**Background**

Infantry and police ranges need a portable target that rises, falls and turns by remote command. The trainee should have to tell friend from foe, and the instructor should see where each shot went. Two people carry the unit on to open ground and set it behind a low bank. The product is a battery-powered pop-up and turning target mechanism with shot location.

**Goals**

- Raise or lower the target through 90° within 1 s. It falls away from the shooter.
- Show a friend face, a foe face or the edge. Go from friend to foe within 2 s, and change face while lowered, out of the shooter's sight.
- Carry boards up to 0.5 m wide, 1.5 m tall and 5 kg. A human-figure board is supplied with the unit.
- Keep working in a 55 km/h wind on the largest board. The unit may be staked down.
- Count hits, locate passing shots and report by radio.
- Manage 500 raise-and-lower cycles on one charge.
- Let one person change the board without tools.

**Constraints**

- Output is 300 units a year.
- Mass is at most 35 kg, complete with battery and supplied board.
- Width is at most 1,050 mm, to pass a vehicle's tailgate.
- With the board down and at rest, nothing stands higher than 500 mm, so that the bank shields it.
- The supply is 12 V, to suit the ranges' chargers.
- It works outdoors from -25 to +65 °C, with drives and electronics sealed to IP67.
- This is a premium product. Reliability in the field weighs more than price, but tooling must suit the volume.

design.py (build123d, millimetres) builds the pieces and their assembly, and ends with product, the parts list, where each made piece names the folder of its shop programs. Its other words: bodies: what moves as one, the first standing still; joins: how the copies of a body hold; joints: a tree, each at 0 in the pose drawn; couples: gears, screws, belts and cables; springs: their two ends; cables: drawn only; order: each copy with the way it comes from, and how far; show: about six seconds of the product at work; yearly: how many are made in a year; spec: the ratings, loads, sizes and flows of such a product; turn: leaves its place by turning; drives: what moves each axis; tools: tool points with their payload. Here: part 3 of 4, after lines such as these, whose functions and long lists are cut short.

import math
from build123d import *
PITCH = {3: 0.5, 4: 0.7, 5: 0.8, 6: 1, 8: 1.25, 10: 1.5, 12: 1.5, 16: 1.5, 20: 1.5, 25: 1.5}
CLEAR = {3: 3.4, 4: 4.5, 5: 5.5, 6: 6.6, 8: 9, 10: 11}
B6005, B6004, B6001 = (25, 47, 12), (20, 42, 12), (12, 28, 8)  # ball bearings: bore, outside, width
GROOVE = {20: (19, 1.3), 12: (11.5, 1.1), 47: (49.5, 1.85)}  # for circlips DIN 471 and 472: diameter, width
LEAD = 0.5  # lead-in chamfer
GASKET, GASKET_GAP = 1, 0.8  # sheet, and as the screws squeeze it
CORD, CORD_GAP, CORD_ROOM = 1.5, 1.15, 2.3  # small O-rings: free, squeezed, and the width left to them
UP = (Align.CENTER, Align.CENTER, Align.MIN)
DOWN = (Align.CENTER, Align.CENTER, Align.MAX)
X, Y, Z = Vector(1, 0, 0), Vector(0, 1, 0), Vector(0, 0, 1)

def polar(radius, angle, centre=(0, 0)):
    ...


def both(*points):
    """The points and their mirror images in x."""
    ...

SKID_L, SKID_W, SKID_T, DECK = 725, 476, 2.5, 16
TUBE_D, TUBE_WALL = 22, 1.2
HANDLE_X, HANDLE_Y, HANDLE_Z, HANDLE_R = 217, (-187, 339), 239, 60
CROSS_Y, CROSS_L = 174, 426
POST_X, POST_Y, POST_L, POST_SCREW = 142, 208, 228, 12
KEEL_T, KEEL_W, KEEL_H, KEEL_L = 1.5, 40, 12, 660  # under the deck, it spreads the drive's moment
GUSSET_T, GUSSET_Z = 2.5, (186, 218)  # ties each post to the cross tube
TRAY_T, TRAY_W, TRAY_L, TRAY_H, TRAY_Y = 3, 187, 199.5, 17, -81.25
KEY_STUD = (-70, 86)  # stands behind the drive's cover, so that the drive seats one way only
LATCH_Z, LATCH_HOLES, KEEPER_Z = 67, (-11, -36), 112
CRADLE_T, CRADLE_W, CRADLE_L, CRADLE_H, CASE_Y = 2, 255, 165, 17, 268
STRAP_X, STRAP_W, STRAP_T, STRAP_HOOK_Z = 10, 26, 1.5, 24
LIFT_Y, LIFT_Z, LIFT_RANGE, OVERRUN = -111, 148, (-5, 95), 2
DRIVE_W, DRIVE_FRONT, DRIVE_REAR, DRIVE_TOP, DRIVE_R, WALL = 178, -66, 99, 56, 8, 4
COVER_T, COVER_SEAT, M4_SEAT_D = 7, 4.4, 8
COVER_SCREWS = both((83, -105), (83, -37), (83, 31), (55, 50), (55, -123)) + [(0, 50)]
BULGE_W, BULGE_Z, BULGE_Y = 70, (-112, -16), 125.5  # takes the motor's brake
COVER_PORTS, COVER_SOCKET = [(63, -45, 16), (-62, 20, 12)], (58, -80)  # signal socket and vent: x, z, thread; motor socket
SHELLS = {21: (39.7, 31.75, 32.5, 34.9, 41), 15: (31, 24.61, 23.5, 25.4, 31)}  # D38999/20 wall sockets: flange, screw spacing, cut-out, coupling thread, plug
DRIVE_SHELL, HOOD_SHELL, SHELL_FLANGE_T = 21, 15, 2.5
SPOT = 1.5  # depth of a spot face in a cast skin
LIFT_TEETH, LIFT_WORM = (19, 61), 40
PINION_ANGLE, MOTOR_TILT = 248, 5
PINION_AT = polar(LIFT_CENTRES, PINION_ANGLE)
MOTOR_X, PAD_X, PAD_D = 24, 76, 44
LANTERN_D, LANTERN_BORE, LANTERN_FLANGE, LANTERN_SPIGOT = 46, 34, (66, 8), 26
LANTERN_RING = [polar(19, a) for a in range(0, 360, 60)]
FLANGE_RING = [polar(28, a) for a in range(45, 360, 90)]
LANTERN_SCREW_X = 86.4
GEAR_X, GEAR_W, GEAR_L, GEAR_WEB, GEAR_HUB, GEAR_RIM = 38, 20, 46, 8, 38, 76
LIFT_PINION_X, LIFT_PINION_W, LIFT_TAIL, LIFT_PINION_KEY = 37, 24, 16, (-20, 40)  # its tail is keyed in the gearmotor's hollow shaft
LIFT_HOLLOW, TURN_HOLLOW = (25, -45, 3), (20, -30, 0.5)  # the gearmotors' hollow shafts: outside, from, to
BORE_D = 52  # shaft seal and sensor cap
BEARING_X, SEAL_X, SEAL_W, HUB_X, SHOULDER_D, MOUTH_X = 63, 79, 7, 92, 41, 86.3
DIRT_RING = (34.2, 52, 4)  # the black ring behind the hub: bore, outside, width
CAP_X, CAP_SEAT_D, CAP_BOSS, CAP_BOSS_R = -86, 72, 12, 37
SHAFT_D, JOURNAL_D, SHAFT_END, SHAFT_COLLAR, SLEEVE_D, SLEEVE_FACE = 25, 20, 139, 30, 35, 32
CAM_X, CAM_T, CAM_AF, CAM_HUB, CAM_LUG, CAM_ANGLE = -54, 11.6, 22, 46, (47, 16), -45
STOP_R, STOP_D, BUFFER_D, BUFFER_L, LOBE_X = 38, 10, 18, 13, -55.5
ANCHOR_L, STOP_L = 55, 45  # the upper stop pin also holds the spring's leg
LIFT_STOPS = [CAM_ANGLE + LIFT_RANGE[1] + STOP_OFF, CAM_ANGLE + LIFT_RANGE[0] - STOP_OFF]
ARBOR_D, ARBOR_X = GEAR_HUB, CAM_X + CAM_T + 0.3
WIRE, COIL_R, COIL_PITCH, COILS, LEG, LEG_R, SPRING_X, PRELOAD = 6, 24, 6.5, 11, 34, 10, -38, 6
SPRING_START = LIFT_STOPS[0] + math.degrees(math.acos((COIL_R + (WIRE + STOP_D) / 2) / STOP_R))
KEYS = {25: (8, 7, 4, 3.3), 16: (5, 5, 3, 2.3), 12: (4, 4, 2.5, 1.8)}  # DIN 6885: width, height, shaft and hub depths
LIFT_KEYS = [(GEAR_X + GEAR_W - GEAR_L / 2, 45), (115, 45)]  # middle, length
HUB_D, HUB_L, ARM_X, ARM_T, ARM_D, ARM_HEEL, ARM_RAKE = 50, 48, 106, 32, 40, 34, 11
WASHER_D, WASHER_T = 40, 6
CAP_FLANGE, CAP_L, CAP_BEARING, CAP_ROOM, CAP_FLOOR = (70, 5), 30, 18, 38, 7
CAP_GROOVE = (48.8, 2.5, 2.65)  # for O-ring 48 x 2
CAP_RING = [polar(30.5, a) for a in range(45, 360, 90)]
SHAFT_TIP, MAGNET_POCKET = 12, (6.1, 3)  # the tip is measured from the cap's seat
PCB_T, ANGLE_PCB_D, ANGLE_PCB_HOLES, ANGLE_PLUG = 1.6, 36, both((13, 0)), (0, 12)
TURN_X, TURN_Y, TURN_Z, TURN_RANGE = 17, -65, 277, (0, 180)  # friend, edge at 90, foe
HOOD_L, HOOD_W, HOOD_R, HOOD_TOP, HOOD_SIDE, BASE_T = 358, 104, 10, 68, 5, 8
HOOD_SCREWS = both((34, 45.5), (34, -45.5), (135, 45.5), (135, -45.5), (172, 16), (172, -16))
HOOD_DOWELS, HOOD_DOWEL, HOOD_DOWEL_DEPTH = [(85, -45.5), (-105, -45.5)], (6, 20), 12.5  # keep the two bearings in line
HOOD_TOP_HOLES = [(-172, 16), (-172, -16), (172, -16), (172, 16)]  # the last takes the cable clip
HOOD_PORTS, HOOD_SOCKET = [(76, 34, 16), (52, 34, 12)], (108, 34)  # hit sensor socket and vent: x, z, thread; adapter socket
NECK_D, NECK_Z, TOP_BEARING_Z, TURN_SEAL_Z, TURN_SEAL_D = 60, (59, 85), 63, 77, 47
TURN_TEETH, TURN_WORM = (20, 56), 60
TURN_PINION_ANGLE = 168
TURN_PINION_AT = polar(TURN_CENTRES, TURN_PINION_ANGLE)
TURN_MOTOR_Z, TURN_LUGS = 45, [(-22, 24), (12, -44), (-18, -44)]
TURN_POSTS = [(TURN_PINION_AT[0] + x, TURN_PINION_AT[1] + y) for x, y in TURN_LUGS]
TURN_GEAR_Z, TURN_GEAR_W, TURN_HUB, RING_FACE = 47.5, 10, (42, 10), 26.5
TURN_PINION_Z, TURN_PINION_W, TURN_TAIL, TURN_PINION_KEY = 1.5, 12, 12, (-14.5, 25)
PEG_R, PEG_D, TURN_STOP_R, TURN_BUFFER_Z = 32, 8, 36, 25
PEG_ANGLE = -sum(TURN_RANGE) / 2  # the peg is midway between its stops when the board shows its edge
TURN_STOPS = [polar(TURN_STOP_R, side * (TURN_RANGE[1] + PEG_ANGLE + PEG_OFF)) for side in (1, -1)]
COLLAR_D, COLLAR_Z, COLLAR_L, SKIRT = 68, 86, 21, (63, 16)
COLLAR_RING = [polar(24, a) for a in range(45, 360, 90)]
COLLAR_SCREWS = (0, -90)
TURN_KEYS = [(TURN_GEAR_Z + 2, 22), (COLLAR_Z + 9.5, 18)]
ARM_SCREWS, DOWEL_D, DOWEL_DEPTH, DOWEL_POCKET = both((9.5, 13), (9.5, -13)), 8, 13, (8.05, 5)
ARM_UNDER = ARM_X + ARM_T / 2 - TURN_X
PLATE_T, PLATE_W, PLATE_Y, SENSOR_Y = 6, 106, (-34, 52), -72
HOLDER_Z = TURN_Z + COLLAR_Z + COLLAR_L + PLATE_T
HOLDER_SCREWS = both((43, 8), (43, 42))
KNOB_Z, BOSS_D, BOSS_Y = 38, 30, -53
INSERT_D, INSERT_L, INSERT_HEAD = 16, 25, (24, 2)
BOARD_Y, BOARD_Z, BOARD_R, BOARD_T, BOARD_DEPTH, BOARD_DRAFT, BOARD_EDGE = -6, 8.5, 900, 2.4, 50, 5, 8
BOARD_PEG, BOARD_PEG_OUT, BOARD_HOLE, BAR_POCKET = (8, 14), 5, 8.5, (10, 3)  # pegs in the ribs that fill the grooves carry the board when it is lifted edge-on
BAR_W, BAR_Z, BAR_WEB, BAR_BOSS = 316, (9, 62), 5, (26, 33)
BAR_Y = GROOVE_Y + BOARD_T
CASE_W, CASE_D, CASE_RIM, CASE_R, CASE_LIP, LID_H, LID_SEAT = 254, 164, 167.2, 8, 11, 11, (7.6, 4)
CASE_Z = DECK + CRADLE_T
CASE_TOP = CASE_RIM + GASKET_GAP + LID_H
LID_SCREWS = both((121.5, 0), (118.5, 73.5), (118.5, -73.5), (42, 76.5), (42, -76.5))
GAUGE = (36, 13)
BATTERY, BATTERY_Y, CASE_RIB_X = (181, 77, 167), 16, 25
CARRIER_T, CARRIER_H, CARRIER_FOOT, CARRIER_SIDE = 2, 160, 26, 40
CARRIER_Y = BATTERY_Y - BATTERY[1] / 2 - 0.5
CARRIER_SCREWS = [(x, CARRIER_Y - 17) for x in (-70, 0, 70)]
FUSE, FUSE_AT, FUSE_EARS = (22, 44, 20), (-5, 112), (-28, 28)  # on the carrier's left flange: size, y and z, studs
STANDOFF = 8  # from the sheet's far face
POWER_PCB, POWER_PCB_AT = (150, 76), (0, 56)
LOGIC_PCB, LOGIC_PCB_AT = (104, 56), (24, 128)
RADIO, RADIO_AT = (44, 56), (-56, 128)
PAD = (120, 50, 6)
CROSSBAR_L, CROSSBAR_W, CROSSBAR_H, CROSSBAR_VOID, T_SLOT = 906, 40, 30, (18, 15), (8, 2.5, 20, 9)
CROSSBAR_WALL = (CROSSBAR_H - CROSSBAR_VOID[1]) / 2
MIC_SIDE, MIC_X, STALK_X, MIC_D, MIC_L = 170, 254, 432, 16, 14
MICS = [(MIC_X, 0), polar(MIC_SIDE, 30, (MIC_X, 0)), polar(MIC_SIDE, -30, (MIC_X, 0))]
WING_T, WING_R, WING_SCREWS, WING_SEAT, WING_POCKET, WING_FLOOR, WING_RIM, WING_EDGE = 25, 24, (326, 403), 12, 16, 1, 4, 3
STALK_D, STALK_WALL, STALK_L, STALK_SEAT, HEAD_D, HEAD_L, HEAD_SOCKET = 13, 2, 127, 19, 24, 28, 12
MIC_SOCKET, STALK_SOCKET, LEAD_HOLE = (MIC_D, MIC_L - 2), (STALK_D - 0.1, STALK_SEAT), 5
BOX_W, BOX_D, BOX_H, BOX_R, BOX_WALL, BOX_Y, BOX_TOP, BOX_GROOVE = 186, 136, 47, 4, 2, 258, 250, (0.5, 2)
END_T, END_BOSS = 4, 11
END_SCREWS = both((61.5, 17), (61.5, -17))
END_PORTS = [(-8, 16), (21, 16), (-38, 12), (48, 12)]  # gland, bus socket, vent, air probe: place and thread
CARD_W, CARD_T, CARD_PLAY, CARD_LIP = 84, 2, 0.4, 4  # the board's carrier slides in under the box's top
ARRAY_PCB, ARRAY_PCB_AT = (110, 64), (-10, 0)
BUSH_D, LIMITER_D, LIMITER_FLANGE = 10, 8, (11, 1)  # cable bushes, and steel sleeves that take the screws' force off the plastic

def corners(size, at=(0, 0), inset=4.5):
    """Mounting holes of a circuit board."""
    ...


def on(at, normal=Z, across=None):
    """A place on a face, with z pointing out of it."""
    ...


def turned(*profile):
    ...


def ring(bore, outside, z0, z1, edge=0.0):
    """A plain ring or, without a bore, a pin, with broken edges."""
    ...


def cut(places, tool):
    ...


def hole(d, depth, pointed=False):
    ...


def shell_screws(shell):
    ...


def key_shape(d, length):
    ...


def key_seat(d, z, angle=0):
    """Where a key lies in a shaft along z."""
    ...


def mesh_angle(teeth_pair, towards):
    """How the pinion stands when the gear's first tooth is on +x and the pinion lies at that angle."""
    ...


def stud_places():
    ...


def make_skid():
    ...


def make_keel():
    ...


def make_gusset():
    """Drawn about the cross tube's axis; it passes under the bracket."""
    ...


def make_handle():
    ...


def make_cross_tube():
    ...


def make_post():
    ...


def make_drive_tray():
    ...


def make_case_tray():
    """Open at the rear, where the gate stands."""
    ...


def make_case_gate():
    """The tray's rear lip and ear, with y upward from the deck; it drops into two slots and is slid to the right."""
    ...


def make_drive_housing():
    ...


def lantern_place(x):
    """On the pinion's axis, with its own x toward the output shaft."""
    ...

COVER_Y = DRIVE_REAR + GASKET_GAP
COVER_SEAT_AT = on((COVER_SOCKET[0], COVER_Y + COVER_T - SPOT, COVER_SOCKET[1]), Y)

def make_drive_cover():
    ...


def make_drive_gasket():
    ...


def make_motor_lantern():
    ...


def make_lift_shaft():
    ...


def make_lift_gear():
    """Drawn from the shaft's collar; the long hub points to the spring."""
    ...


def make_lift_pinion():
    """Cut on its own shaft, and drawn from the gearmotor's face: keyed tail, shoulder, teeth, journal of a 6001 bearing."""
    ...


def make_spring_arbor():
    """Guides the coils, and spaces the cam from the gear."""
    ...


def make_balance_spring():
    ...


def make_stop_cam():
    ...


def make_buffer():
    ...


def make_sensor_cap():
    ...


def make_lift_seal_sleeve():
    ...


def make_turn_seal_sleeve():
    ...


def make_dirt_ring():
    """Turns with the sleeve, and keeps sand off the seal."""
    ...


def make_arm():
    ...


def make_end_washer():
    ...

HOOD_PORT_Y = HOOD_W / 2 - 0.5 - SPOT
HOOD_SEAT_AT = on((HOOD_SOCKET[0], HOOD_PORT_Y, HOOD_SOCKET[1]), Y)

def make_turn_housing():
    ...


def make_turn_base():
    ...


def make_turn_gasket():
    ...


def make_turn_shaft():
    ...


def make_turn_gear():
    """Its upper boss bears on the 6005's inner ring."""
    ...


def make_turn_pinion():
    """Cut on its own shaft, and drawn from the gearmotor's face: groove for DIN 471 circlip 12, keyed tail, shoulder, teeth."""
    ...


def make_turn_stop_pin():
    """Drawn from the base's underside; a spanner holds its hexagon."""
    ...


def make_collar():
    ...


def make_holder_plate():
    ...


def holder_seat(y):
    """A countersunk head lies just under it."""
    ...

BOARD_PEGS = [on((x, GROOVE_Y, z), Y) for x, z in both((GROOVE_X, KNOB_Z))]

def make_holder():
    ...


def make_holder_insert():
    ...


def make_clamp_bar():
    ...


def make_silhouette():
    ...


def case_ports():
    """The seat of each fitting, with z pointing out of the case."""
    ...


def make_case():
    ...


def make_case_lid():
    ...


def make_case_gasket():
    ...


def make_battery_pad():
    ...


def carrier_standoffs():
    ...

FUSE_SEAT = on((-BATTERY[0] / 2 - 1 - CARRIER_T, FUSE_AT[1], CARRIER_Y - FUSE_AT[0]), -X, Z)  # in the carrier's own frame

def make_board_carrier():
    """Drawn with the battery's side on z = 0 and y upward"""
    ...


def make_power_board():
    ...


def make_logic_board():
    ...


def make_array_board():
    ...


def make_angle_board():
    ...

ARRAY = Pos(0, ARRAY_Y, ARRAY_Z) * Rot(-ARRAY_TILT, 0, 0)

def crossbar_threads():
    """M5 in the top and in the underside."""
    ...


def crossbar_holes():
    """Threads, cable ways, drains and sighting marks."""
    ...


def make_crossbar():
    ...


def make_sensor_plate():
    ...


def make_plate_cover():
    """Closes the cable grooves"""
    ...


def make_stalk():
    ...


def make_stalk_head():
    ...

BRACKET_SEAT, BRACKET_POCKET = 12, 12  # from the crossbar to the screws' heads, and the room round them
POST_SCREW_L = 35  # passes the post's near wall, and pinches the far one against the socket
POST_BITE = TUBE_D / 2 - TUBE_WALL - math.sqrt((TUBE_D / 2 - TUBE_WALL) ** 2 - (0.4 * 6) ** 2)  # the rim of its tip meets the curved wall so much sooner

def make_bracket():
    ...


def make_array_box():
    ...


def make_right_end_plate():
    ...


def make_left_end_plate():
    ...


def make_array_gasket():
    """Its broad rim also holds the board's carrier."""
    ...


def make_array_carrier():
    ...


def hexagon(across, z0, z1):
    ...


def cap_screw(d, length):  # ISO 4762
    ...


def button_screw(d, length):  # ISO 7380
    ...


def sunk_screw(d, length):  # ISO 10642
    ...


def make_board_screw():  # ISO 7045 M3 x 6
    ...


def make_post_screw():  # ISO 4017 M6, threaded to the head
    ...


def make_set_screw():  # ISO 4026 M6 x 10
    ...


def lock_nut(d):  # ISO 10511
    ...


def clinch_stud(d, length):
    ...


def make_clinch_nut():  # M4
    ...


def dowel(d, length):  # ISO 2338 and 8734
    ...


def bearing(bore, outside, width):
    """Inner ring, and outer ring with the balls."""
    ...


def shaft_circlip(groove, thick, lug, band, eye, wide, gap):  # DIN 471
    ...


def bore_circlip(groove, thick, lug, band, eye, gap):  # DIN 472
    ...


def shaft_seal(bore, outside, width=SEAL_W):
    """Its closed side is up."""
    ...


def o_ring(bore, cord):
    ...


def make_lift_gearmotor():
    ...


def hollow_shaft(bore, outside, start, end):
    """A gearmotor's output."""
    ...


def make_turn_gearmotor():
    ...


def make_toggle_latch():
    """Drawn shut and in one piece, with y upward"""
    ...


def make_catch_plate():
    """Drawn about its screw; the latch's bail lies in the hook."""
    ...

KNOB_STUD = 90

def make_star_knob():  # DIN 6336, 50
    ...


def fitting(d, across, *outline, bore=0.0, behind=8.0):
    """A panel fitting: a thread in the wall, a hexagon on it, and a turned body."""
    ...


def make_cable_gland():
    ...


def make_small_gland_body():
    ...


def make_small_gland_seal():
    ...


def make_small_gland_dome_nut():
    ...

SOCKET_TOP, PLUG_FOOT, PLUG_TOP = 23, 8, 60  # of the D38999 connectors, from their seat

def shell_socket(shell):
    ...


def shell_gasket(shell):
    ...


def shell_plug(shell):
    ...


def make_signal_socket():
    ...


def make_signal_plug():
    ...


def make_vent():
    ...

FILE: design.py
SWITCH_STUDS, SWITCH_BACK = (-9, 9), -36


def make_main_switch():
    """Its body lies inside the case, with two M8 studs."""
    with BuildPart() as switch:
        add(turned((0, SWITCH_BACK), (17, SWITCH_BACK), (17, -WALL - 1.5), (10, -WALL - 1.5), (10, 10), (7, 10), (8, 24), (6, 26), (0, 26)))
        with Locations(*[(x, 0, SWITCH_BACK) for x in SWITCH_STUDS]):
            Cylinder(4, 11, align=DOWN)
    return switch.part


def make_switch_nut():
    with BuildPart() as nut:
        add(hexagon(27, 0, 6))
        Hole(10)
    return nut.part


def make_fuse_holder():
    with BuildPart() as holder:
        with BuildSketch():
            SlotCenterToCenter(FUSE_EARS[1] - FUSE_EARS[0], 14, rotation=90)
            with Locations(*[(0, v) for v in FUSE_EARS]):
                Circle(4.3 / 2, mode=Mode.SUBTRACT)
        extrude(amount=3)
        with BuildSketch():
            RectangleRounded(*FUSE[:2], 3)
        extrude(amount=FUSE[2])
    return holder.part


AERIAL_REACH, AERIAL_L = 36, 135  # upright in front of the cross tube


def make_aerial_socket():
    return fitting(12, 17, (5.5, 1), (5.5, 14))


def make_aerial():
    """Drawn from its socket's seat, with y upward."""
    with BuildPart() as aerial:
        add(turned((5.5, 6), (7.5, 6), (7.5, 20), (6, 22), (6, AERIAL_REACH), (0, AERIAL_REACH), (0, 14), (5.5, 14)))
        with Locations(on((0, 0, AERIAL_REACH), Y)):
            add(turned((0, -8), (6.5, -8), (6.5, 20), (4, AERIAL_L - 2), (2, AERIAL_L), (0, AERIAL_L)))
    return aerial.part


def make_air_probe():
    """A thermistor in the free air, behind a louvred shield."""
    louvres = [point for z in range(8, 28, 5) for point in ((4, z), (8, z), (8, z + 2), (4, z + 2))]
    return fitting(12, 17, (4, 1), *louvres)


def make_charging_plug():
    with BuildPart() as plug:
        add(ring(0, 16, -8, 0))
        add(ring(0, 22, 0, 2.2))
        with BuildSketch(Plane.XY.offset(2.2)):
            RectangleRounded(16, 48, 2)
        extrude(amount=20.8)
        cut([Pos(0, y, 23) for y in (-10, 10)], hole(10, 12))
    return plug.part


def make_charge_gauge():
    with BuildPart() as gauge:
        add(ring(0, 12, -8, 0))
        add(ring(0, 17, 0, 2))
        with BuildSketch(Plane.XY.offset(2)):
            RectangleRounded(*GAUGE, 2)
        extrude(amount=3)
    return gauge.part


def make_battery():
    with BuildPart() as battery:
        with BuildSketch():
            RectangleRounded(*BATTERY[:2], 4)
        extrude(amount=BATTERY[2])
        with Locations(*both((BATTERY[0] / 2 - 12, 12 - BATTERY[1] / 2, BATTERY[2]))):  # a terminal in each front corner
            Box(26, 26, 14, align=DOWN, mode=Mode.SUBTRACT)
            with Locations((0, 0, -14)):
                Cylinder(6, 5, align=UP)
    return battery.part


def make_radio_modem():
    with BuildPart() as modem:
        with BuildSketch():
            RectangleRounded(*RADIO, 2)
            with Locations(*corners(RADIO)[::3]):
                Circle(1.6, mode=Mode.SUBTRACT)
        extrude(amount=PCB_T)
        Box(RADIO[0] - 8, RADIO[1] - 20, 9, align=UP)
    return modem.part


def make_strap():
    """Over the case, from hook to hook."""
    side, top, hook = CRADLE_L / 2, CASE_TOP, STRAP_HOOK_Z - CRADLE_T + 0.5
    with BuildPart() as strap:
        with BuildSketch(Plane.YZ) as band:
            Polygon(*both_ways([(side + STRAP_T, top + STRAP_T), (side + STRAP_T, hook), (side - CRADLE_T - 0.5, hook), (side - CRADLE_T - 0.5, hook + STRAP_T), (side, hook + STRAP_T), (side, top)]), align=None)
            fillet(band.vertices().group_by(Axis.Y)[-1], 3)
        extrude(amount=STRAP_W / 2, both=True)
    return strap.part


def make_strap_buckle():
    with BuildPart() as buckle:
        with BuildSketch():
            RectangleRounded(STRAP_W + 6, 34, 3)
        extrude(amount=9)
        with Locations((0, -3, 9)):  # the cam's thumb plate
            Box(STRAP_W - 2, 22, 4, rotation=(-8, 0, 0))
    return buckle.part


def both_ways(half):
    """A closed outline from its right half."""
    return half + [(-x, y) for x, y in reversed(half)]


def make_hit_sensor():
    with BuildPart() as sensor:
        add(ring(0, 25, -22, 0, 2))
        with Locations(on((11, 0, -13), X)):  # cable outlet
            Cone(4.5, 3.5, 12, align=UP)
        cut([Pos()], hole(6, 12))
    return sensor.part


CLIP_REACH = 10


def make_cable_clip():
    with BuildPart() as clip:
        with BuildSketch():
            with Locations((2, 0)):
                RectangleRounded(16, 10, 1)
            Circle(4.3 / 2, mode=Mode.SUBTRACT)
        extrude(amount=1.6)
        with Locations(on((CLIP_REACH, 0, 3.6), Y)):
            Cylinder(3.6, 10)
            Cylinder(2.7, 10, mode=Mode.SUBTRACT)
    return clip.part


def make_microphone():
    ribs = [(MIC_D / 2 + out, z + up) for z in (-9, -5) for out, up in ((0, -1), (0.3, 0.5), (0, 1))]  # barbs on its rubber seat
    return turned((0, 2 - MIC_L), (MIC_D / 2 - LEAD, 2 - MIC_L), (MIC_D / 2, 2.5 - MIC_L), *ribs, (MIC_D / 2, 0), (10, 0), (10, 2), (8.5, 4.5), (5, 6.5), (0, 7))


def make_end_cap():
    with BuildPart() as cap:
        with BuildSketch():
            RectangleRounded(CROSSBAR_W, CROSSBAR_H, 2)
        extrude(amount=4)
        with BuildSketch():
            RectangleRounded(CROSSBAR_VOID[0] + 0.08, CROSSBAR_VOID[1] + 0.08, 1.5)
        extrude(amount=-8)
    return cap.part


BREAKOUT_L, HARNESS_D = 5, 6


def make_harness_breakout():
    """Moulded on the harness, where the eight leads enter its sheath."""
    r, sheath = BUSH_D / 2 + 0.04, HARNESS_D / 2
    return turned((sheath, -CROSSBAR_WALL), (r - 0.3, -CROSSBAR_WALL), (r, 0.3 - CROSSBAR_WALL), (r, 0), (r + 1.5, 0), (r + 1.5, 2), (r - 1, BREAKOUT_L), (sheath, BREAKOUT_L))


def make_compression_limiter():
    r, (flange_d, thick) = LIMITER_D / 2 + 0.03, LIMITER_FLANGE
    return turned((CLEAR[5] / 2, 0), (r - 0.3, 0), (r, 0.3), (r, WING_SEAT), (flange_d / 2, WING_SEAT), (flange_d / 2, WING_SEAT + thick), (CLEAR[5] / 2, WING_SEAT + thick))


# Where the pieces stand
DRIVE = Pos(0, LIFT_Y, LIFT_Z)
ADAPTER = Pos(TURN_X, TURN_Y, TURN_Z)
HOLDER = Pos(TURN_X, TURN_Y, HOLDER_Z)
CASE = Pos(0, CASE_Y, CASE_Z)
CARRIER = CASE * on((0, CARRIER_Y, 0), -Y)
BOX = Pos(0, BOX_Y, BOX_TOP - BOX_H / 2)
END_PLATES = [BOX * on((side * (BOX_W / 2 - END_T), 0, 0), X * side, Y * side) for side in (1, -1)]
CARD = BOX * Pos(0, 0, BOX_H / 2 - BOX_WALL - CARD_PLAY - CARD_T)
ARRAY_PCB_PLACE = CARD * Pos(*ARRAY_PCB_AT, CARD_T - STANDOFF) * Rot(180, 0, 0)
WINGS = [ARRAY * Pos(0, 0, CROSSBAR_H / 2) * Rot(0, 0, a) for a in (0, 180)]
CAPS = [DRIVE * on((CAP_X, 0, 0), X) * Rot(0, 0, -90), ADAPTER * Rot(0, 0, -90)]
LATCHES = [on((0, TRAY_Y + side * TRAY_L / 2, LATCH_Z), Y * side, X * -side) for side in (-1, 1)]
KEEPERS = [on((0, LIFT_Y + y, KEEPER_Z), Y * side, X * -side) for side, y in ((-1, DRIVE_FRONT), (1, BULGE_Y))]
COVER_SIGNAL, COVER_VENT = [DRIVE * on((x, COVER_Y + COVER_T - SPOT, z), Y) for x, z, d in COVER_PORTS]
HOOD_SIGNAL, HOOD_VENT = [ADAPTER * on((x, HOOD_PORT_Y, z), Y) for x, z, d in HOOD_PORTS]
MOTOR_SOCKET, ADAPTER_SOCKET = DRIVE * COVER_SEAT_AT, ADAPTER * HOOD_SEAT_AT
UPPER_GLAND, LOWER_GLAND, CHARGER, SWITCH, AERIAL, CASE_VENT, REAR_GLAND, BUS_SOCKET, GAUGE_SEAT = [CASE * place for place, d in case_ports()]
FUSE_HOLDER = CARRIER * FUSE_SEAT
BOX_GLAND, BOX_SOCKET, BOX_VENT, AIR_PROBE = [END_PLATES[0] * Pos(y, 0, END_T) for y, d in END_PORTS]
GEARMOTOR = DRIVE * lantern_place(MOTOR_X)
LIFT_PINION = DRIVE * on((MOTOR_X, *PINION_AT), X) * Rot(0, 0, mesh_angle(LIFT_TEETH, PINION_ANGLE))

TURN_GEARMOTOR = ADAPTER * Pos(*TURN_PINION_AT, TURN_MOTOR_Z)
TURN_PINION = TURN_GEARMOTOR * Rot(0, 0, mesh_angle(TURN_TEETH, TURN_PINION_ANGLE))
SPRING = DRIVE * on((SPRING_X, 0, 0), X) * Rot(0, 0, SPRING_START)
CLIP = ADAPTER * Pos(*HOOD_TOP_HOLES[-1], HOOD_TOP) * Rot(0, 0, 180)


def on_shaft(x, y=0.0, z=0.0):
    return DRIVE * on((x, y, z), X)


def on_carrier(at, above=0.0):
    return CARRIER * Pos(*at, STANDOFF + above)


if __name__ == "__main__":
    handle, post, buffer, cap, angle_board, bracket = make_handle(), make_post(), make_buffer(), make_sensor_cap(), make_angle_board(), make_bracket()
    plate, plate_cover, stalk, head, microphone, end_cap = make_sensor_plate(), make_plate_cover(), make_stalk(), make_stalk_head(), make_microphone(), make_end_cap()
    latch, catch, gland, vent = make_toggle_latch(), make_catch_plate(), make_cable_gland(), make_vent()
    signal_socket, signal_plug, m3x10, m4x16, post_screw = make_signal_socket(), make_signal_plug(), cap_screw(3, 10), cap_screw(4, 16), make_post_screw()
    m4x12, m5x16, m5x20, m6x20, m6x25 = cap_screw(4, 12), cap_screw(5, 16), cap_screw(5, 20), cap_screw(6, 20), cap_screw(6, 25)
    button4, button5, sunk4, sunk4_short, sunk6, board_screw = button_screw(4, 6), button_screw(5, 10), sunk_screw(4, 20), sunk_screw(4, 10), sunk_screw(6, 14), make_board_screw()
    stud, nut, latch_stud, latch_nut, standoff, clinch4 = clinch_stud(5, 12), lock_nut(5), clinch_stud(4, 12), lock_nut(4), ring(3, 4.2, 0, STANDOFF), make_clinch_nut()
    (inner_6005, outer_6005), (inner_6004, outer_6004), (inner_6001, outer_6001) = bearing(*B6005), bearing(*B6004), bearing(*B6001)
    clip20, magnet, cap_seal, clip47, turn_pin = shaft_circlip(19, 1.2, 4, 2.6, 2, 4, 3.6), ring(0, 6, 0, 3, 0.15), o_ring(48, 2), bore_circlip(GROOVE[47][0], 1.75, 6.4, 4.4, 2.5, 7.4), make_turn_stop_pin()
    bar_bush, head_bush = [ring(BUSH_D - 2, BUSH_D + 0.08, 0, length, 0.3) for length in (CROSSBAR_WALL, HEAD_L - MIC_SOCKET[1] - HEAD_SOCKET)]
    limiter, gusset, hood_dowel, bonded_seal, array_gasket = make_compression_limiter(), make_gusset(), dowel(*HOOD_DOWEL), ring(6.7, 11, 0, 1), make_array_gasket()
    limiter_top, stalk_foot = WING_SEAT + LIMITER_FLANGE[1], WING_T - STALK_SEAT
    studs = [(x, y, DECK + t) for places, t in zip(stud_places(), (TRAY_T, CRADLE_T)) for x, y in places]
    bearing_places, main_places = [place * Pos(0, 0, CAP_BEARING) for place in CAPS], [on_shaft(BEARING_X), ADAPTER * Pos(0, 0, TOP_BEARING_Z)]
    socket_places, board_peg, stop_screw = [COVER_SIGNAL, HOOD_SIGNAL, BUS_SOCKET, BOX_SOCKET], dowel(*BOARD_PEG), sunk_screw(8, 16)
    assembly = Compound(children=[
        Pos(0, 0, DECK - SKID_T) * make_skid(),  # Skid-1
        Pos(0, 0, DECK - SKID_T - KEEL_H) * make_keel(),  # Keel-1
        *[Pos(x, sum(HANDLE_Y) / 2, DECK) * handle for x in (HANDLE_X, -HANDLE_X)],  # Handle
        Pos(0, CROSS_Y, HANDLE_Z) * Rot(90, 0, 0) * make_cross_tube(),  # Cross tube-1
        *[Pos(x, POST_Y, DECK) * post for x in (POST_X, -POST_X)],  # Post
        *[on((x - GUSSET_T / 2, CROSS_Y, HANDLE_Z), X) * gusset for x in (POST_X, -POST_X)],  # Gusset
        Pos(0, TRAY_Y, DECK) * make_drive_tray(),  # Drive tray-1
        Pos(0, CASE_Y, DECK) * make_case_tray(),  # Case tray-1
        on((0, CASE_Y + CRADLE_L / 2, DECK), -Y) * make_case_gate(),  # Case gate-1
        Pos(KEY_STUD[0], TRAY_Y + KEY_STUD[1], DECK) * stud,  # Key stud-1
        *[on(at, -Z) * stud for at in studs],  # Tray stud
        *[on((x, y, DECK - SKID_T), -Z) * nut for x, y, z in studs],  # Tray nut
        *[place * latch for place in LATCHES],  # Toggle latch
        *[place * Pos(0, y, -TRAY_T) * latch_stud for place in LATCHES for y in LATCH_HOLES],  # Latch stud
        *[place * Pos(0, y, 3) * latch_nut for place in LATCHES for y in LATCH_HOLES],  # Latch nut
        *[place * catch for place in KEEPERS],  # Catch plate
        *[place * Pos(0, 0, 3) * button5 for place in KEEPERS],  # Button screw M5x10
        DRIVE * make_drive_housing(),  # Drive housing-1
        DRIVE * on((0, COVER_Y + (GASKET - GASKET_GAP) / 2, 0), -Y) * make_drive_gasket(),  # Drive gasket-1
        DRIVE * make_drive_cover(),  # Drive cover-1
        *[DRIVE * on((x, COVER_Y + COVER_SEAT, z), Y) * m4x12 for x, z in COVER_SCREWS],  # Cover screw
        GEARMOTOR * make_lift_gearmotor(),  # Lift gearmotor-1
        LIFT_PINION * hollow_shaft(LIFT_TAIL, *LIFT_HOLLOW),  # Lift gearmotor shaft-1
        LIFT_PINION * key_seat(LIFT_TAIL, LIFT_PINION_KEY[0]) * key_shape(LIFT_TAIL, LIFT_PINION_KEY[1]),  # Lift pinion key-1
        LIFT_PINION * make_lift_pinion(),  # Lift pinion-1
        on_shaft(LIFT_PINION_X + LIFT_PINION_W + 2, *PINION_AT) * inner_6001,  # Pinion bearing inner ring-1
        on_shaft(LIFT_PINION_X + LIFT_PINION_W + 2, *PINION_AT) * outer_6001,  # Pinion bearing outer ring-1
        GEARMOTOR * make_motor_lantern(),  # Motor lantern-1
        on_shaft(PAD_X + CORD_GAP / 2, *PINION_AT) * o_ring(LANTERN_SPIGOT, CORD),  # Lantern O-ring-1
        *[GEARMOTOR * Pos(x, y, LANTERN_FLANGE[1]) * m5x16 for x, y in FLANGE_RING],  # Gearmotor screw, thread lock
        *[DRIVE * lantern_place(LANTERN_SCREW_X) * Pos(x, y) * sunk4 for x, y in LANTERN_RING],  # Lantern screw, sealed, thread lock
        on_shaft(0) * make_lift_shaft(),  # Lift shaft-1
        on_shaft(0) * key_seat(SHAFT_D, LIFT_KEYS[0][0]) * key_shape(SHAFT_D, LIFT_KEYS[0][1]),  # Lift gear key-1
        on_shaft(0) * key_seat(SHAFT_D, LIFT_KEYS[1][0]) * key_shape(SHAFT_D, LIFT_KEYS[1][1]),  # Arm key-1
        on_shaft(GEAR_X + GEAR_W) * Rot(180, 0, 0) * make_lift_gear(),  # Lift gear-1
        on_shaft(ARBOR_X) * make_spring_arbor(),  # Spring arbor-1
        SPRING * make_balance_spring(),  # Balance spring-1
        on_shaft(CAM_X) * Rot(0, 0, CAM_ANGLE) * make_stop_cam(),  # Stop cam-1
        on_shaft(CAM_X - 2) * ring(JOURNAL_D + 0.1, RING_FACE, 0, 2),  # Support washer-1
        on_shaft(CAP_X, *polar(STOP_R, LIFT_STOPS[0])) * dowel(STOP_D, ANCHOR_L),  # Anchor stop pin-1
        on_shaft(CAP_X, *polar(STOP_R, LIFT_STOPS[1])) * dowel(STOP_D, STOP_L),  # Lift stop pin-1
        *[on_shaft(LOBE_X, *polar(STOP_R, a)) * buffer for a in LIFT_STOPS],  # Buffer
        *[place * inner_6005 for place in main_places],  # Main bearing inner ring
        *[place * outer_6005 for place in main_places],  # Main bearing outer ring
        *[place * clip47 for place in (main_places[0] * Pos(0, 0, B6005[2]), main_places[1] * Pos(0, 0, -1.75))],  # Bore circlip 47
        on_shaft(BEARING_X + B6005[2]) * make_lift_seal_sleeve(),  # Lift seal sleeve-1
        on_shaft(BEARING_X + B6005[2] + CORD_ROOM / 2) * o_ring(SHAFT_D, CORD),  # Lift sleeve O-ring-1
        on_shaft(SEAL_X) * shaft_seal(SLEEVE_D, BORE_D),  # Lift shaft seal-1
        on_shaft(HUB_X - DIRT_RING[2]) * make_dirt_ring(),  # Dirt ring-1
        *[place * inner_6004 for place in bearing_places],  # Shaft bearing inner ring
        *[place * outer_6004 for place in bearing_places],  # Shaft bearing outer ring
        *[place * Pos(0, 0, CAP_BEARING - 1.2) * clip20 for place in CAPS],  # Shaft circlip 20
        *[place * Pos(0, 0, SHAFT_TIP) * magnet for place in CAPS],  # Encoder magnet
        *[place * cap for place in CAPS],  # Sensor cap
        *[place * Pos(0, 0, CAP_GROOVE[1] + CAP_GROOVE[2] / 2) * cap_seal for place in CAPS],  # Cap O-ring
        *[place * Pos(0, 0, CAP_FLOOR) * angle_board for place in CAPS],  # Angle encoder board
        *[place * Pos(x, y, CAP_FLOOR + PCB_T) * board_screw for place in CAPS for x, y in ANGLE_PCB_HOLES],  # Board screw
        *[place * on((x, y, -CAP_FLANGE[1]), -Z) * m4x12 for place in CAPS for x, y in CAP_RING],  # Sensor cap screw, thread seal
        on_shaft(HUB_X) * make_arm(),  # Arm-1
        on_shaft(HUB_X + HUB_L) * make_end_washer(),  # End washer-1
        on_shaft(HUB_X + HUB_L + WASHER_T) * sunk_screw(8, 25),  # Hub screw, thread lock-1
        DRIVE * Pos(HUB_X + HUB_L / 2, 0, SHAFT_D / 2 + 10) * make_set_screw(),  # Hub set screw, thread lock-1
        ADAPTER * Pos(ARM_UNDER, 0, -12) * dowel(DOWEL_D, 16),  # Arm dowel-1
        ADAPTER * make_turn_base(),  # Turn base-1
        *[ADAPTER * Pos(ARM_UNDER + x, y, BASE_T) * bonded_seal for x, y in ARM_SCREWS],  # Bonded seal
        *[ADAPTER * Pos(ARM_UNDER + x, y, BASE_T + 1) * m6x20 for x, y in ARM_SCREWS],  # Arm screw, thread lock
        *[ADAPTER * Pos(x, y) * turn_pin for x, y in TURN_STOPS],  # Turn stop pin
        *[ADAPTER * on((x, y, 0), -Z) * stop_screw for x, y in TURN_STOPS],  # Stop screw, sealed, thread lock
        *[ADAPTER * Pos(x, y, TURN_BUFFER_Z) * buffer for x, y in TURN_STOPS],  # Buffer
        ADAPTER * Pos(0, 0, BASE_T - (GASKET - GASKET_GAP) / 2) * make_turn_gasket(),  # Turn gasket-1
        ADAPTER * make_turn_housing(),  # Turn housing-1
        *[ADAPTER * Pos(x, y) * hood_dowel for x, y in HOOD_DOWELS],  # Housing dowel
        *[ADAPTER * on((x, y, 0), -Z) * m5x20 for x, y in HOOD_SCREWS],  # Cap screw M5x20, thread lock
        TURN_GEARMOTOR * make_turn_gearmotor(),  # Turn gearmotor-1
        TURN_PINION * hollow_shaft(TURN_TAIL, *TURN_HOLLOW),  # Turn gearmotor shaft-1
        TURN_PINION * key_seat(TURN_TAIL, TURN_PINION_KEY[0]) * key_shape(TURN_TAIL, TURN_PINION_KEY[1]),  # Turn pinion key-1
        TURN_PINION * make_turn_pinion(),  # Turn pinion-1
        TURN_PINION * Pos(0, 0, TURN_HOLLOW[1] - 1) * shaft_circlip(11.5, 1, 3.3, 1.8, 1.7, 3.4, 3.3),  # Shaft circlip 12-1
        *[ADAPTER * on((x, y, TURN_MOTOR_Z - 6), -Z) * m5x16 for x, y in TURN_POSTS],  # Gearmotor screw, thread lock
        ADAPTER * make_turn_shaft(),  # Turn shaft-1
        ADAPTER * key_seat(SHAFT_D, TURN_KEYS[0][0]) * key_shape(SHAFT_D, TURN_KEYS[0][1]),  # Turn gear key-1
        ADAPTER * key_seat(SHAFT_D, TURN_KEYS[1][0], 180) * key_shape(SHAFT_D, TURN_KEYS[1][1]),  # Collar key-1
        ADAPTER * Pos(0, 0, TURN_GEAR_Z) * make_turn_gear(),  # Turn gear-1
        ADAPTER * Pos(*polar(PEG_R, PEG_ANGLE), TURN_GEAR_Z + TURN_GEAR_W - 30) * dowel(PEG_D, 30),  # Stop peg-1
        ADAPTER * Pos(0, 0, TOP_BEARING_Z + B6005[2]) * make_turn_seal_sleeve(),  # Turn seal sleeve-1
        ADAPTER * Pos(0, 0, TOP_BEARING_Z + B6005[2] + CORD_ROOM / 2) * o_ring(SHAFT_D, CORD),  # Turn sleeve O-ring-1
        ADAPTER * Pos(0, 0, TURN_SEAL_Z) * shaft_seal(SLEEVE_D, TURN_SEAL_D),  # Turn shaft seal-1
        ADAPTER * Pos(0, 0, COLLAR_Z) * make_collar(),  # Collar-1
        *[ADAPTER * Rot(0, 0, a) * on((SHAFT_D / 2 + 25, 0, COLLAR_Z + COLLAR_L / 2), X) * m6x25 for a in COLLAR_SCREWS],  # Collar screw, thread lock
        CLIP * make_cable_clip(),  # Cable clip-1
        CLIP * Pos(0, 0, 1.6) * button4,  # Button screw M4x6-1
        HOLDER * Pos(0, 0, -PLATE_T) * make_holder_plate(),  # Holder plate-1
        *[HOLDER * Pos(x, y) * sunk6 for x, y in [*COLLAR_RING, (0, 0), (0, SENSOR_Y)]],  # Holder screw, thread lock
        *[HOLDER * Pos(x, y, holder_seat(y)) * sunk6 for x, y in HOLDER_SCREWS],  # Holder screw, thread lock
        HOLDER * Pos(0, SENSOR_Y, -PLATE_T) * make_hit_sensor(),  # Hit sensor-1
        HOLDER * make_holder(),  # Holder-1
        HOLDER * on((0, BOSS_Y, KNOB_Z), -Y) * make_holder_insert(),  # Holder insert-1
        *[HOLDER * place * Pos(0, 0, BOARD_PEG_OUT - BOARD_PEG[1]) * board_peg for place in BOARD_PEGS],  # Board peg
        HOLDER * Pos(0, BOARD_Y, BOARD_Z) * make_silhouette(),  # Silhouette-1
        HOLDER * on((0, BAR_Y, KNOB_Z), Y) * make_clamp_bar(),  # Clamp bar-1
        HOLDER * on((0, BAR_Y + BAR_BOSS[1], KNOB_Z), Y) * make_star_knob(),  # Star knob-1
        CASE * make_case(),  # Control case-1
        CASE * Pos(0, 0, CASE_RIM - (GASKET - GASKET_GAP) / 2) * make_case_gasket(),  # Case gasket-1
        CASE * Pos(0, 0, CASE_RIM + GASKET_GAP) * make_case_lid(),  # Case lid-1
        *[CASE * Pos(x, y, CASE_TOP - LID_SEAT[1]) * m4x16 for x, y in LID_SCREWS],  # Lid screw
        CASE * Pos(0, BATTERY_Y, WALL) * make_battery(),  # Battery-1
        CASE * Pos(0, BATTERY_Y, CASE_TOP - WALL - PAD[2]) * make_battery_pad(),  # Battery pad-1
        CARRIER * make_board_carrier(),  # Board carrier-1
        *[CASE * Pos(x, y, WALL + CARRIER_T) * clinch4 for x, y in CARRIER_SCREWS],  # Clinch nut M4
        *[CASE * on((x, y, 0), -Z) * sunk4_short for x, y in CARRIER_SCREWS],  # Carrier screw, sealed
        *[CARRIER * Pos(x, y) * standoff for x, y in carrier_standoffs()],  # Standoff
        on_carrier(POWER_PCB_AT) * make_power_board(),  # Power board-1
        on_carrier(LOGIC_PCB_AT) * make_logic_board(),  # Logic board-1
        on_carrier(RADIO_AT) * make_radio_modem(),  # Radio modem-1
        *[on_carrier(at, PCB_T) * board_screw for at in carrier_standoffs()],  # Board screw
        *[FUSE_HOLDER * Pos(0, v, -CARRIER_T) * latch_stud for v in FUSE_EARS],  # Fuse stud
        FUSE_HOLDER * make_fuse_holder(),  # Fuse holder-1
        *[FUSE_HOLDER * Pos(0, v, 3) * latch_nut for v in FUSE_EARS],  # Fuse nut
        *[place * gland for place in (UPPER_GLAND, LOWER_GLAND, REAR_GLAND)],  # Cable gland
        CHARGER * make_charging_plug(),  # Charging plug-1
        SWITCH * make_main_switch(),  # Main switch-1
        SWITCH * make_switch_nut(),  # Switch nut-1
        AERIAL * make_aerial_socket(),  # Aerial socket-1
        AERIAL * make_aerial(),  # Aerial-1
        GAUGE_SEAT * make_charge_gauge(),  # Charge gauge-1
        *[place * vent for place in (COVER_VENT, HOOD_VENT, CASE_VENT, BOX_VENT)],  # Membrane vent
        MOTOR_SOCKET * shell_gasket(DRIVE_SHELL),  # Motor socket gasket-1
        MOTOR_SOCKET * shell_socket(DRIVE_SHELL),  # Motor socket-1
        MOTOR_SOCKET * shell_plug(DRIVE_SHELL),  # Motor plug-1
        ADAPTER_SOCKET * shell_gasket(HOOD_SHELL),  # Adapter socket gasket-1
        ADAPTER_SOCKET * shell_socket(HOOD_SHELL),  # Adapter socket-1
        ADAPTER_SOCKET * shell_plug(HOOD_SHELL),  # Adapter plug-1
        *[place * Pos(x, y, GASKET_GAP + SHELL_FLANGE_T) * m3x10 for place, shell in ((MOTOR_SOCKET, DRIVE_SHELL), (ADAPTER_SOCKET, HOOD_SHELL)) for x, y in shell_screws(shell)],  # Socket screw, thread seal
        *[place * signal_socket for place in socket_places],  # Signal socket
        *[place * signal_plug for place in socket_places],  # Signal plug
        CASE * Pos(STRAP_X, 0) * make_strap(),  # Strap-1
        CASE * on((STRAP_X, -CRADLE_L / 2 - STRAP_T, 55), -Y) * make_strap_buckle(),  # Strap buckle-1
        ARRAY * make_crossbar(),  # Crossbar-1
        *[ARRAY * on((side * CROSSBAR_L / 2, 0, 0), X * side) * end_cap for side in (1, -1)],  # End cap
        *[Pos(x, POST_Y, DECK + POST_L) * bracket for x in (POST_X, -POST_X)],  # Bracket
        *[ARRAY * on((x, 0, -CROSSBAR_H / 2 - BRACKET_SEAT), -Z) * m5x20 for x in crossbar_threads()[1][:4]],  # Cap screw M5x20, thread lock
        *[on((x, POST_Y - TUBE_D / 2 + TUBE_WALL + POST_SCREW_L + POST_BITE, DECK + POST_L - POST_SCREW), Y) * post_screw for x in (POST_X, -POST_X)],  # Post screw
        *[place * plate for place in WINGS],  # Sensor plate
        *[place * plate_cover for place in WINGS],  # Plate cover
        *[place * Pos(x, 0, limiter_top) * m5x20 for place in WINGS for x in WING_SCREWS],  # Cap screw M5x20, thread lock
        *[place * Pos(STALK_X, 0, stalk_foot) * stalk for place in WINGS],  # Stalk
        *[place * Pos(STALK_X, 0, stalk_foot + STALK_L - HEAD_SOCKET) * head for place in WINGS],  # Stalk head
        *[ARRAY * place * Pos(0, 0, -CROSSBAR_WALL) * bar_bush for place in crossbar_holes()[1][:2]],  # Cable bush
        ARRAY * crossbar_holes()[1][2] * make_harness_breakout(),  # Harness breakout-1
        *[place * Pos(STALK_X, 0, stalk_foot + STALK_L) * head_bush for place in WINGS],  # Head bush
        *[place * Pos(x, 0) * limiter for place in WINGS for x in WING_SCREWS],  # Compression limiter
        *[place * Pos(x, y, WING_T) * microphone for place in WINGS for x, y in MICS],  # Microphone
        *[place * Pos(STALK_X, 0, stalk_foot + STALK_L - HEAD_SOCKET + HEAD_L) * microphone for place in WINGS],  # Microphone
        BOX * make_array_box(),  # Array box-1
        CARD * make_array_carrier(),  # Array carrier-1
        *[CARD * on((x, y, CARD_T), -Z) * standoff for x, y in corners(ARRAY_PCB, ARRAY_PCB_AT)],  # Standoff
        ARRAY_PCB_PLACE * make_array_board(),  # Array board-1
        *[ARRAY_PCB_PLACE * Pos(x, y, PCB_T) * board_screw for x, y in corners(ARRAY_PCB)],  # Board screw
        *[place * Pos(0, 0, -(GASKET + GASKET_GAP) / 2) * array_gasket for place in END_PLATES],  # Array gasket
        END_PLATES[0] * make_right_end_plate(),  # Right end plate-1
        END_PLATES[1] * make_left_end_plate(),  # Left end plate-1
        *[place * Pos(y, z, END_T) * sunk4_short for place in END_PLATES for y, z in END_SCREWS],  # End plate screw
        BOX_GLAND * make_small_gland_body(),  # Small gland body-1
        BOX_GLAND * make_small_gland_seal(),  # Small gland seal-1
        BOX_GLAND * make_small_gland_dome_nut(),  # Small gland dome nut-1
        AIR_PROBE * make_air_probe(),  # Air probe-1
        *[ARRAY * on((x, 0, -CROSSBAR_H / 2 - END_T), -Z) * button5 for x in crossbar_threads()[1][4:]],  # Button screw M5x10
    ])


# The product
def copies(name, *numbers):
    """Copies 1 to n, or first to last."""
    first, last = numbers if len(numbers) == 2 else (1, *numbers)
    return [f"{name}-{k}" for k in range(first, last + 1)]


def one(*names):
    return [f"{name}-1" for name in names]


def made(name, material, finish, **more):
    return {name: {"folder": name.lower().replace(" ", "_"), "material": material, "finish": finish, **more}}


def bought(name, sold_as, material=None, finish=None, grams=None, **more):
    return {name: {k: v for k, v in dict(bought=sold_as, material=material, finish=finish, grams=grams, **more).items() if v}}


def thread(male, d, start, end, at=(0, 0), pitch=None):
    return {"male": male, "d": d, "pitch": pitch or PITCH[d], "from": [*at, start], "to": [*at, end]}


def put(names, way, travel=60, **more):
    return {"put": [names] if isinstance(names, str) else names, "from": list(way), "travel": travel, **more}


def moved(names, *path):
    return {"put": [names] if isinstance(names, str) else names, "path": [list(step) for step in path]}


def first(*names):
    return {"put": list(names)}


def group(name, *steps):
    return {"group": name, "steps": list(steps)}


def spot(place, *at):
    return [round(v, 2) for v in (place * Pos(*at)).position] if at else [round(v, 2) for v in place.position]


SAND, GREY, STAINLESS, BRIGHT, BLACK = "#dcb85c paint", "#8d909c paint", "stainless steel", "aluminium", "black plastic"
S304, S303, A356, A6061, A6063, A5052, CASE_STEEL, EPDM = "stainless steel 304", "stainless steel 303", "aluminium A356", "aluminium 6061-T6", "aluminium 6063-T6", "aluminium 5052-H32", "case-hardening steel 16MnCr5", "rubber EPDM"
LIFT_UNIT = f"worm gear motor 12 V 250 W, permanent magnet, suppressed, {LIFT_WORM}:1, 90 rpm, 18.5 N m rated, 45 N m peak, hollow shaft {LIFT_TAIL}, with spring-applied brake 12 V 11 W 1 N m"
TURN_UNIT = f"worm gear motor 12 V 90 W, permanent magnet, suppressed, {TURN_WORM}:1, 83 rpm, 6.4 N m rated, 13 N m peak, hollow shaft {TURN_TAIL}, with spring-applied brake 12 V 6 W 0.25 N m"
SWITCH_UNIT = "main isolator switch 12 V 100 A continuous, sealed, with panel nut"
STRAP_UNIT, GLAND_UNIT = "lashing strap 25 mm with cam buckle", "cable gland M16 x 1.5, cable 4.5 to 10 mm, nylon, IP68"
FASTENERS = {"Tray nut": "ISO7040 M5", "Latch nut": "ISO10511 M4", "Button screw M4x6": "ISO7380 M4x6", "Button screw M5x10": "ISO7380 M5x10", "Cover screw": "ISO4762 M4x12", "Gearmotor screw, thread lock": "ISO4762 M5x16",
             "Lantern screw, sealed, thread lock": "ISO10642 M4x20", "Board screw": "ISO7045 M3x6", "Hub screw, thread lock": "ISO10642 M8x25", "Hub set screw, thread lock": "ISO4026 M6x10", "Arm screw, thread lock": "ISO4762 M6x20",
             "Cap screw M5x20, thread lock": "ISO4762 M5x20", "Collar screw, thread lock": "ISO4762 M6x25", "Holder screw, thread lock": "ISO10642 M6x14", "Carrier screw, sealed": "ISO10642 M4x10", "Post screw": f"ISO4017 M6x{POST_SCREW_L}",
             "Fuse stud": "STUD M4x12", "Fuse nut": "ISO10511 M4", "Lid screw": "ISO4762 M4x16", "Socket screw, thread seal": "ISO4762 M3x10", "Board peg": "ISO2338 8x14",
             "Stop screw, sealed, thread lock": "ISO10642 M8x16",
             "Sensor cap screw, thread seal": "ISO4762 M4x12", "End plate screw": "ISO10642 M4x10", "Clinch nut M4": "CLINCH M4", "Standoff": f"STANDOFF M3x{STANDOFF}", "Arm dowel": "ISO2338 8x16", "Housing dowel": "ISO2338 6x20"}
HARD_STUDS = {"Tray stud": "STUD M5x12", "Latch stud": "STUD M4x12", "Key stud": "STUD M5x12"}  # hardened, as sold for clinching into stainless sheet
HARD_PINS = {"Anchor stop pin": (STOP_D, ANCHOR_L), "Lift stop pin": (STOP_D, STOP_L), "Stop peg": (PEG_D, 30)}
O_RINGS = {"Cap O-ring": "48x2", "Lantern O-ring": f"{LANTERN_SPIGOT}x{CORD}", "Lift sleeve O-ring": f"{SHAFT_D}x{CORD}", "Turn sleeve O-ring": f"{SHAFT_D}x{CORD}"}
CIRCLIPS = {"Shaft circlip 20": "shaft circlip DIN 471 20 x 1.2, groove 19 x 1.3", "Shaft circlip 12": "shaft circlip DIN 471 12 x 1, groove 11.5 x 1.1",
            "Bore circlip 47": "bore circlip DIN 472 47 x 1.75, groove 49.5 x 1.85"}

KEY_SIZES = {"Lift pinion key": (LIFT_TAIL, LIFT_PINION_KEY[1]), "Lift gear key": (SHAFT_D, LIFT_KEYS[0][1]), "Arm key": (SHAFT_D, LIFT_KEYS[1][1]),
             "Turn pinion key": (TURN_TAIL, TURN_PINION_KEY[1]), "Turn gear key": (SHAFT_D, TURN_KEYS[0][1]), "Collar key": (SHAFT_D, TURN_KEYS[1][1])}
CONNECTORS = [("Motor", DRIVE_SHELL, "insert 21-48, 4 x 46 A paired for 2 x 92 A", 64), ("Adapter", HOOD_SHELL, "insert 15-97, 4 x 13 A paired for 2 x 26 A, and 8 x 7.5 A", 30)]
PIECES = [
    *[made(name, S304, STAINLESS) for name in ("Skid", "Keel", "Handle", "Cross tube", "Post", "Gusset", "Holder plate")],
    made("Drive tray", S304, SAND), made("Case tray", A5052, SAND), made("Case gate", A5052, SAND),
    *[made(name, A356, SAND) for name in ("Drive housing", "Drive cover", "Turn housing", "Holder", "Clamp bar")],
    *[made(name, A6061, SAND) for name in ("Arm", "Turn base", "Sensor cap")],
    *[made(name, A6061, BRIGHT) for name in ("Motor lantern", "Stalk", "Stalk head")],
    *[made(name, S303, STAINLESS) for name in ("Lift shaft", "Turn shaft", "Lift seal sleeve", "Turn seal sleeve", "End washer", "Collar", "Turn stop pin")],
    made("Holder insert", S303, STAINLESS, threads=[thread(False, 10, INSERT_HEAD[1], -INSERT_L)]),
    *[made(name, CASE_STEEL, "blackened steel") for name in ("Lift gear", "Lift pinion", "Turn gear", "Turn pinion")],
    made("Balance spring", "spring steel", "blackened steel"), made("Stop cam", "structural steel S355", "zinc steel"), made("Spring arbor", "acetal (POM)", "white plastic"),
    *[made(name, EPDM, "black rubber") for name in ("Drive gasket", "Turn gasket", "Case gasket", "Array gasket", "Buffer", "Dirt ring")],
    made("Battery pad", "foam", "dark grey plastic"), made("Silhouette", "HDPE", "#d8b35e plastic"),
    made("Control case", A356, GREY), made("Case lid", A356, GREY),
    *[made(name, A5052, BRIGHT) for name in ("Board carrier", "Array carrier", "Right end plate", "Left end plate", "Plate cover")],
    *[made(name, "FR4", "green plastic") for name in ("Power board", "Logic board", "Array board", "Angle encoder board")],
    made("Crossbar", A6063, "#e4e4e6 aluminium"), made("Array box", A6063, BRIGHT), made("Bracket", A6061, "#18181a aluminium"), made("Sensor plate", "HDPE", "white plastic"),
    *[bought(name, size, S304, STAINLESS) for name, size in FASTENERS.items()],
    *[bought(name, size, "stainless steel 420", STAINLESS) for name, size in HARD_STUDS.items()],
    *[bought(name, f"hardened dowel pin {d} m6 x {length}, martensitic stainless, ISO 8734", "stainless steel 420", STAINLESS) for name, (d, length) in HARD_PINS.items()],
    *[bought(name, f"ORING {size}") for name, size in O_RINGS.items()], bought("Bonded seal", "bonded seal M6, 6.7 x 11 x 1, nitrile, 400 bar", "zinc steel", "zinc steel"),
    *[bought(name, f"parallel key DIN6885 A {KEYS[d][0]} x {KEYS[d][1]} x {length}, steel C45", "steel C45", "bright steel") for name, (d, length) in KEY_SIZES.items()],
    *[bought(f"{name} bearing {part} ring", f"BEARING {size}") for name, size in (("Main", 6005), ("Shaft", 6004), ("Pinion", 6001)) for part in ("inner", "outer")],
    bought("Lift gearmotor", LIFT_UNIT, "aluminium", "black paint", 2900, threads=[thread(False, 5, 0, -11, at) for at in FLANGE_RING]), bought("Lift gearmotor shaft", LIFT_UNIT, "steel", "bright steel", 105),
    bought("Turn gearmotor", TURN_UNIT, "aluminium", "black paint", 900), bought("Turn gearmotor shaft", TURN_UNIT, "steel", "bright steel", 45),
    *[bought(name, sold_as, "spring steel", "blackened steel", flexible=True) for name, sold_as in CIRCLIPS.items()],
    bought("Support washer", "support washer 20 x 26.5 x 2", "steel", "bright steel"), bought("Encoder magnet", "MAGNET 6x3"),  # magnetised across its diameter
    bought("Lift shaft seal", "rotary shaft seal 35 x 52 x 7, type A, nbr", "rubber", "black rubber", 15), bought("Turn shaft seal", "rotary shaft seal 35 x 47 x 7, type A, nbr", "rubber", "black rubber", 12),
    bought("Toggle latch", "heavy toggle latch 75 x 25, 4 mm bail, safety catch, stainless, 1500 N", S304, STAINLESS, 55), bought("Catch plate", "catch plate for heavy toggle latch 75, stainless, 1500 N", S304, STAINLESS, 20),
    bought("Star knob", f"star knob 50, M10x{KNOB_STUD} stainless stud, DIN 6336", S304, BLACK, 95, threads=[thread(True, 10, 0, -KNOB_STUD)]),
    bought("Hit sensor", "piezo hit sensor, sealed, with lead", "pa6", BLACK, 35, threads=[thread(False, 6, 0, -12)]), bought("Cable clip", "P-clip 5, stainless", S304, STAINLESS),
    bought("Battery", "lead gel battery 12 V 18 Ah, 181 x 77 x 167", "ABS", "dark grey plastic", 5400), bought("Radio modem", "UHF radio modem 869 MHz, 5 V 0.5 W", "FR4", "green plastic", 25),
    bought("Cable gland", "cable gland M25 x 1.5, cable 9 to 17 mm, nylon, IP68", "pa6", "#d2d2d2 plastic", 19, threads=[thread(True, 25, 0, -8)]),
    bought("Charging plug", "battery charging connector 50 A, panel mount, sealed", "PC", "#2f7fc4 plastic", 40, threads=[thread(True, 16, 0, -8)]),
    bought("Main switch", SWITCH_UNIT, "pa6", BLACK, 110, threads=[thread(True, 20, 10, -WALL - 1.5)]), bought("Switch nut", SWITCH_UNIT, "pa6", BLACK, 3, threads=[thread(False, 20, 0, 6)]),
    bought("Fuse holder", "bolt-down fuse holder with 80 A MIDI fuse, 32 V", "pa6", BLACK, 35), bought("Air probe", "air temperature probe NTC 10k with radiation shield, M12 x 1.5, sealed", S304, STAINLESS, 20, threads=[thread(True, 12, 0, -8)]),
    bought("Aerial socket", "TNC bulkhead socket, sealed, with lead", "brass", "nickel", 15, threads=[thread(True, 12, 0, -8), thread(True, 11, 14, 6, pitch=0.9)]),
    bought("Aerial", "whip antenna 869 MHz with swivel elbow and TNC plug", "pa6", BLACK, 25, threads=[thread(False, 11, 6, 14, pitch=0.9)]), bought("Charge gauge", "battery charge gauge 12 V, panel mount, sealed", "PC", BLACK, 12, threads=[thread(True, 12, 0, -8)]),
    bought("Membrane vent", "membrane vent M12 x 1.5, IP68", S304, STAINLESS, 10, threads=[thread(True, 12, 0, -8)]),
    *[piece for name, shell, contacts, grams in CONNECTORS for piece in (
        bought(f"{name} socket", f"circular connector MIL-DTL-38999/20 wall socket, shell {shell}, {contacts}", "aluminium", "#4a4a36 paint", grams, threads=[thread(True, SHELLS[shell][3], SOCKET_TOP, PLUG_FOOT, pitch=2.54)]),
        bought(f"{name} plug", f"circular cable plug MIL-DTL-38999/26 with boot, shell {shell}, {contacts}", "aluminium", "black paint", 1.5 * grams, threads=[thread(False, SHELLS[shell][3], PLUG_FOOT, SOCKET_TOP, pitch=2.54)]),
        bought(f"{name} socket gasket", f"flange gasket for wall socket, shell {shell}, 1 mm", EPDM, "black rubber"))],
    bought("Signal socket", "sealed circular panel socket, scoop-proof, 6 contacts of 5 A", S304, STAINLESS, 18, threads=[thread(True, 16, 0, -8), thread(True, 12, 14, 5, pitch=1)]),
    bought("Signal plug", "sealed circular cable plug with boot, scoop-proof, 6 contacts of 5 A", "pa6", BLACK, 15, threads=[thread(False, 12, 5, 14, pitch=1)]),
    bought("Small gland body", GLAND_UNIT, "pa6", BLACK, 3.3, threads=[thread(True, 16, 1, -7)]), bought("Small gland seal", GLAND_UNIT, "rubber", "black rubber", 1), bought("Small gland dome nut", GLAND_UNIT, "pa6", BLACK, 2.1),
    bought("Strap", STRAP_UNIT, "fabric", "black fabric", 20), bought("Strap buckle", STRAP_UNIT, "zinc", "black paint", 40),
    bought("Microphone", "shock wave microphone, sealed, in a barbed rubber seat", EPDM, "black rubber", 8), bought("End cap", "end cap for profile 40 x 30", "pa6", BLACK, 8),
    bought("Cable bush", "cable bush 8 x 10 x 7.5, nylon", "pa6", BLACK), bought("Head bush", "cable bush 8 x 10 x 4, nylon", "pa6", BLACK),
    bought("Harness breakout", "moulded and potted cable breakout, eight leads into one sheath, IP68", "TPE", "black rubber"),
    bought("Compression limiter", "compression limiter 5.5 x 8 x 12, knurled, with flange 11 x 1, stainless", S304, STAINLESS),
]

LIFTED = [*one("Lift shaft", "Lift gear key", "Arm key", "Lift gear", "Spring arbor", "Stop cam", "Support washer", "Main bearing inner ring", "Lift seal sleeve", "Lift sleeve O-ring", "Dirt ring", "Shaft bearing inner ring", "Shaft circlip 20", "Encoder magnet", "Arm",
               "End washer", "Hub screw, thread lock", "Hub set screw, thread lock", "Arm dowel", "Turn base", "Turn gasket", "Turn housing", "Turn gearmotor", "Turn shaft seal", "Cable clip",
               "Adapter socket gasket", "Adapter socket", "Adapter plug"),
          *copies("Arm screw, thread lock", 4), *copies("Bonded seal", 4), *copies("Housing dowel", 2), *copies("Turn stop pin", 2), *copies("Stop screw, sealed, thread lock", 2), *copies("Buffer", 3, 4), *copies("Cap screw M5x20, thread lock", 12), *copies("Gearmotor screw, thread lock", 5, 7),
          "Shaft bearing outer ring-2", "Main bearing outer ring-2", "Bore circlip 47-2", *copies("Socket screw, thread seal", 5, 8),
          "Sensor cap-2", "Cap O-ring-2", "Angle encoder board-2", *copies("Board screw", 3, 4), *copies("Sensor cap screw, thread seal", 5, 8), "Button screw M4x6-1",
          "Membrane vent-2", "Signal socket-2", "Signal plug-2"]
TURNED = [*one("Turn shaft", "Turn gear key", "Collar key", "Turn gear", "Stop peg", "Turn seal sleeve", "Turn sleeve O-ring", "Collar", "Holder plate", "Hit sensor", "Holder", "Holder insert", "Silhouette", "Clamp bar", "Star knob"),
          *copies("Board peg", 2), "Shaft bearing inner ring-2", "Main bearing inner ring-2", "Shaft circlip 20-2", "Encoder magnet-2", *copies("Collar screw, thread lock", 2), *copies("Holder screw, thread lock", 10)]
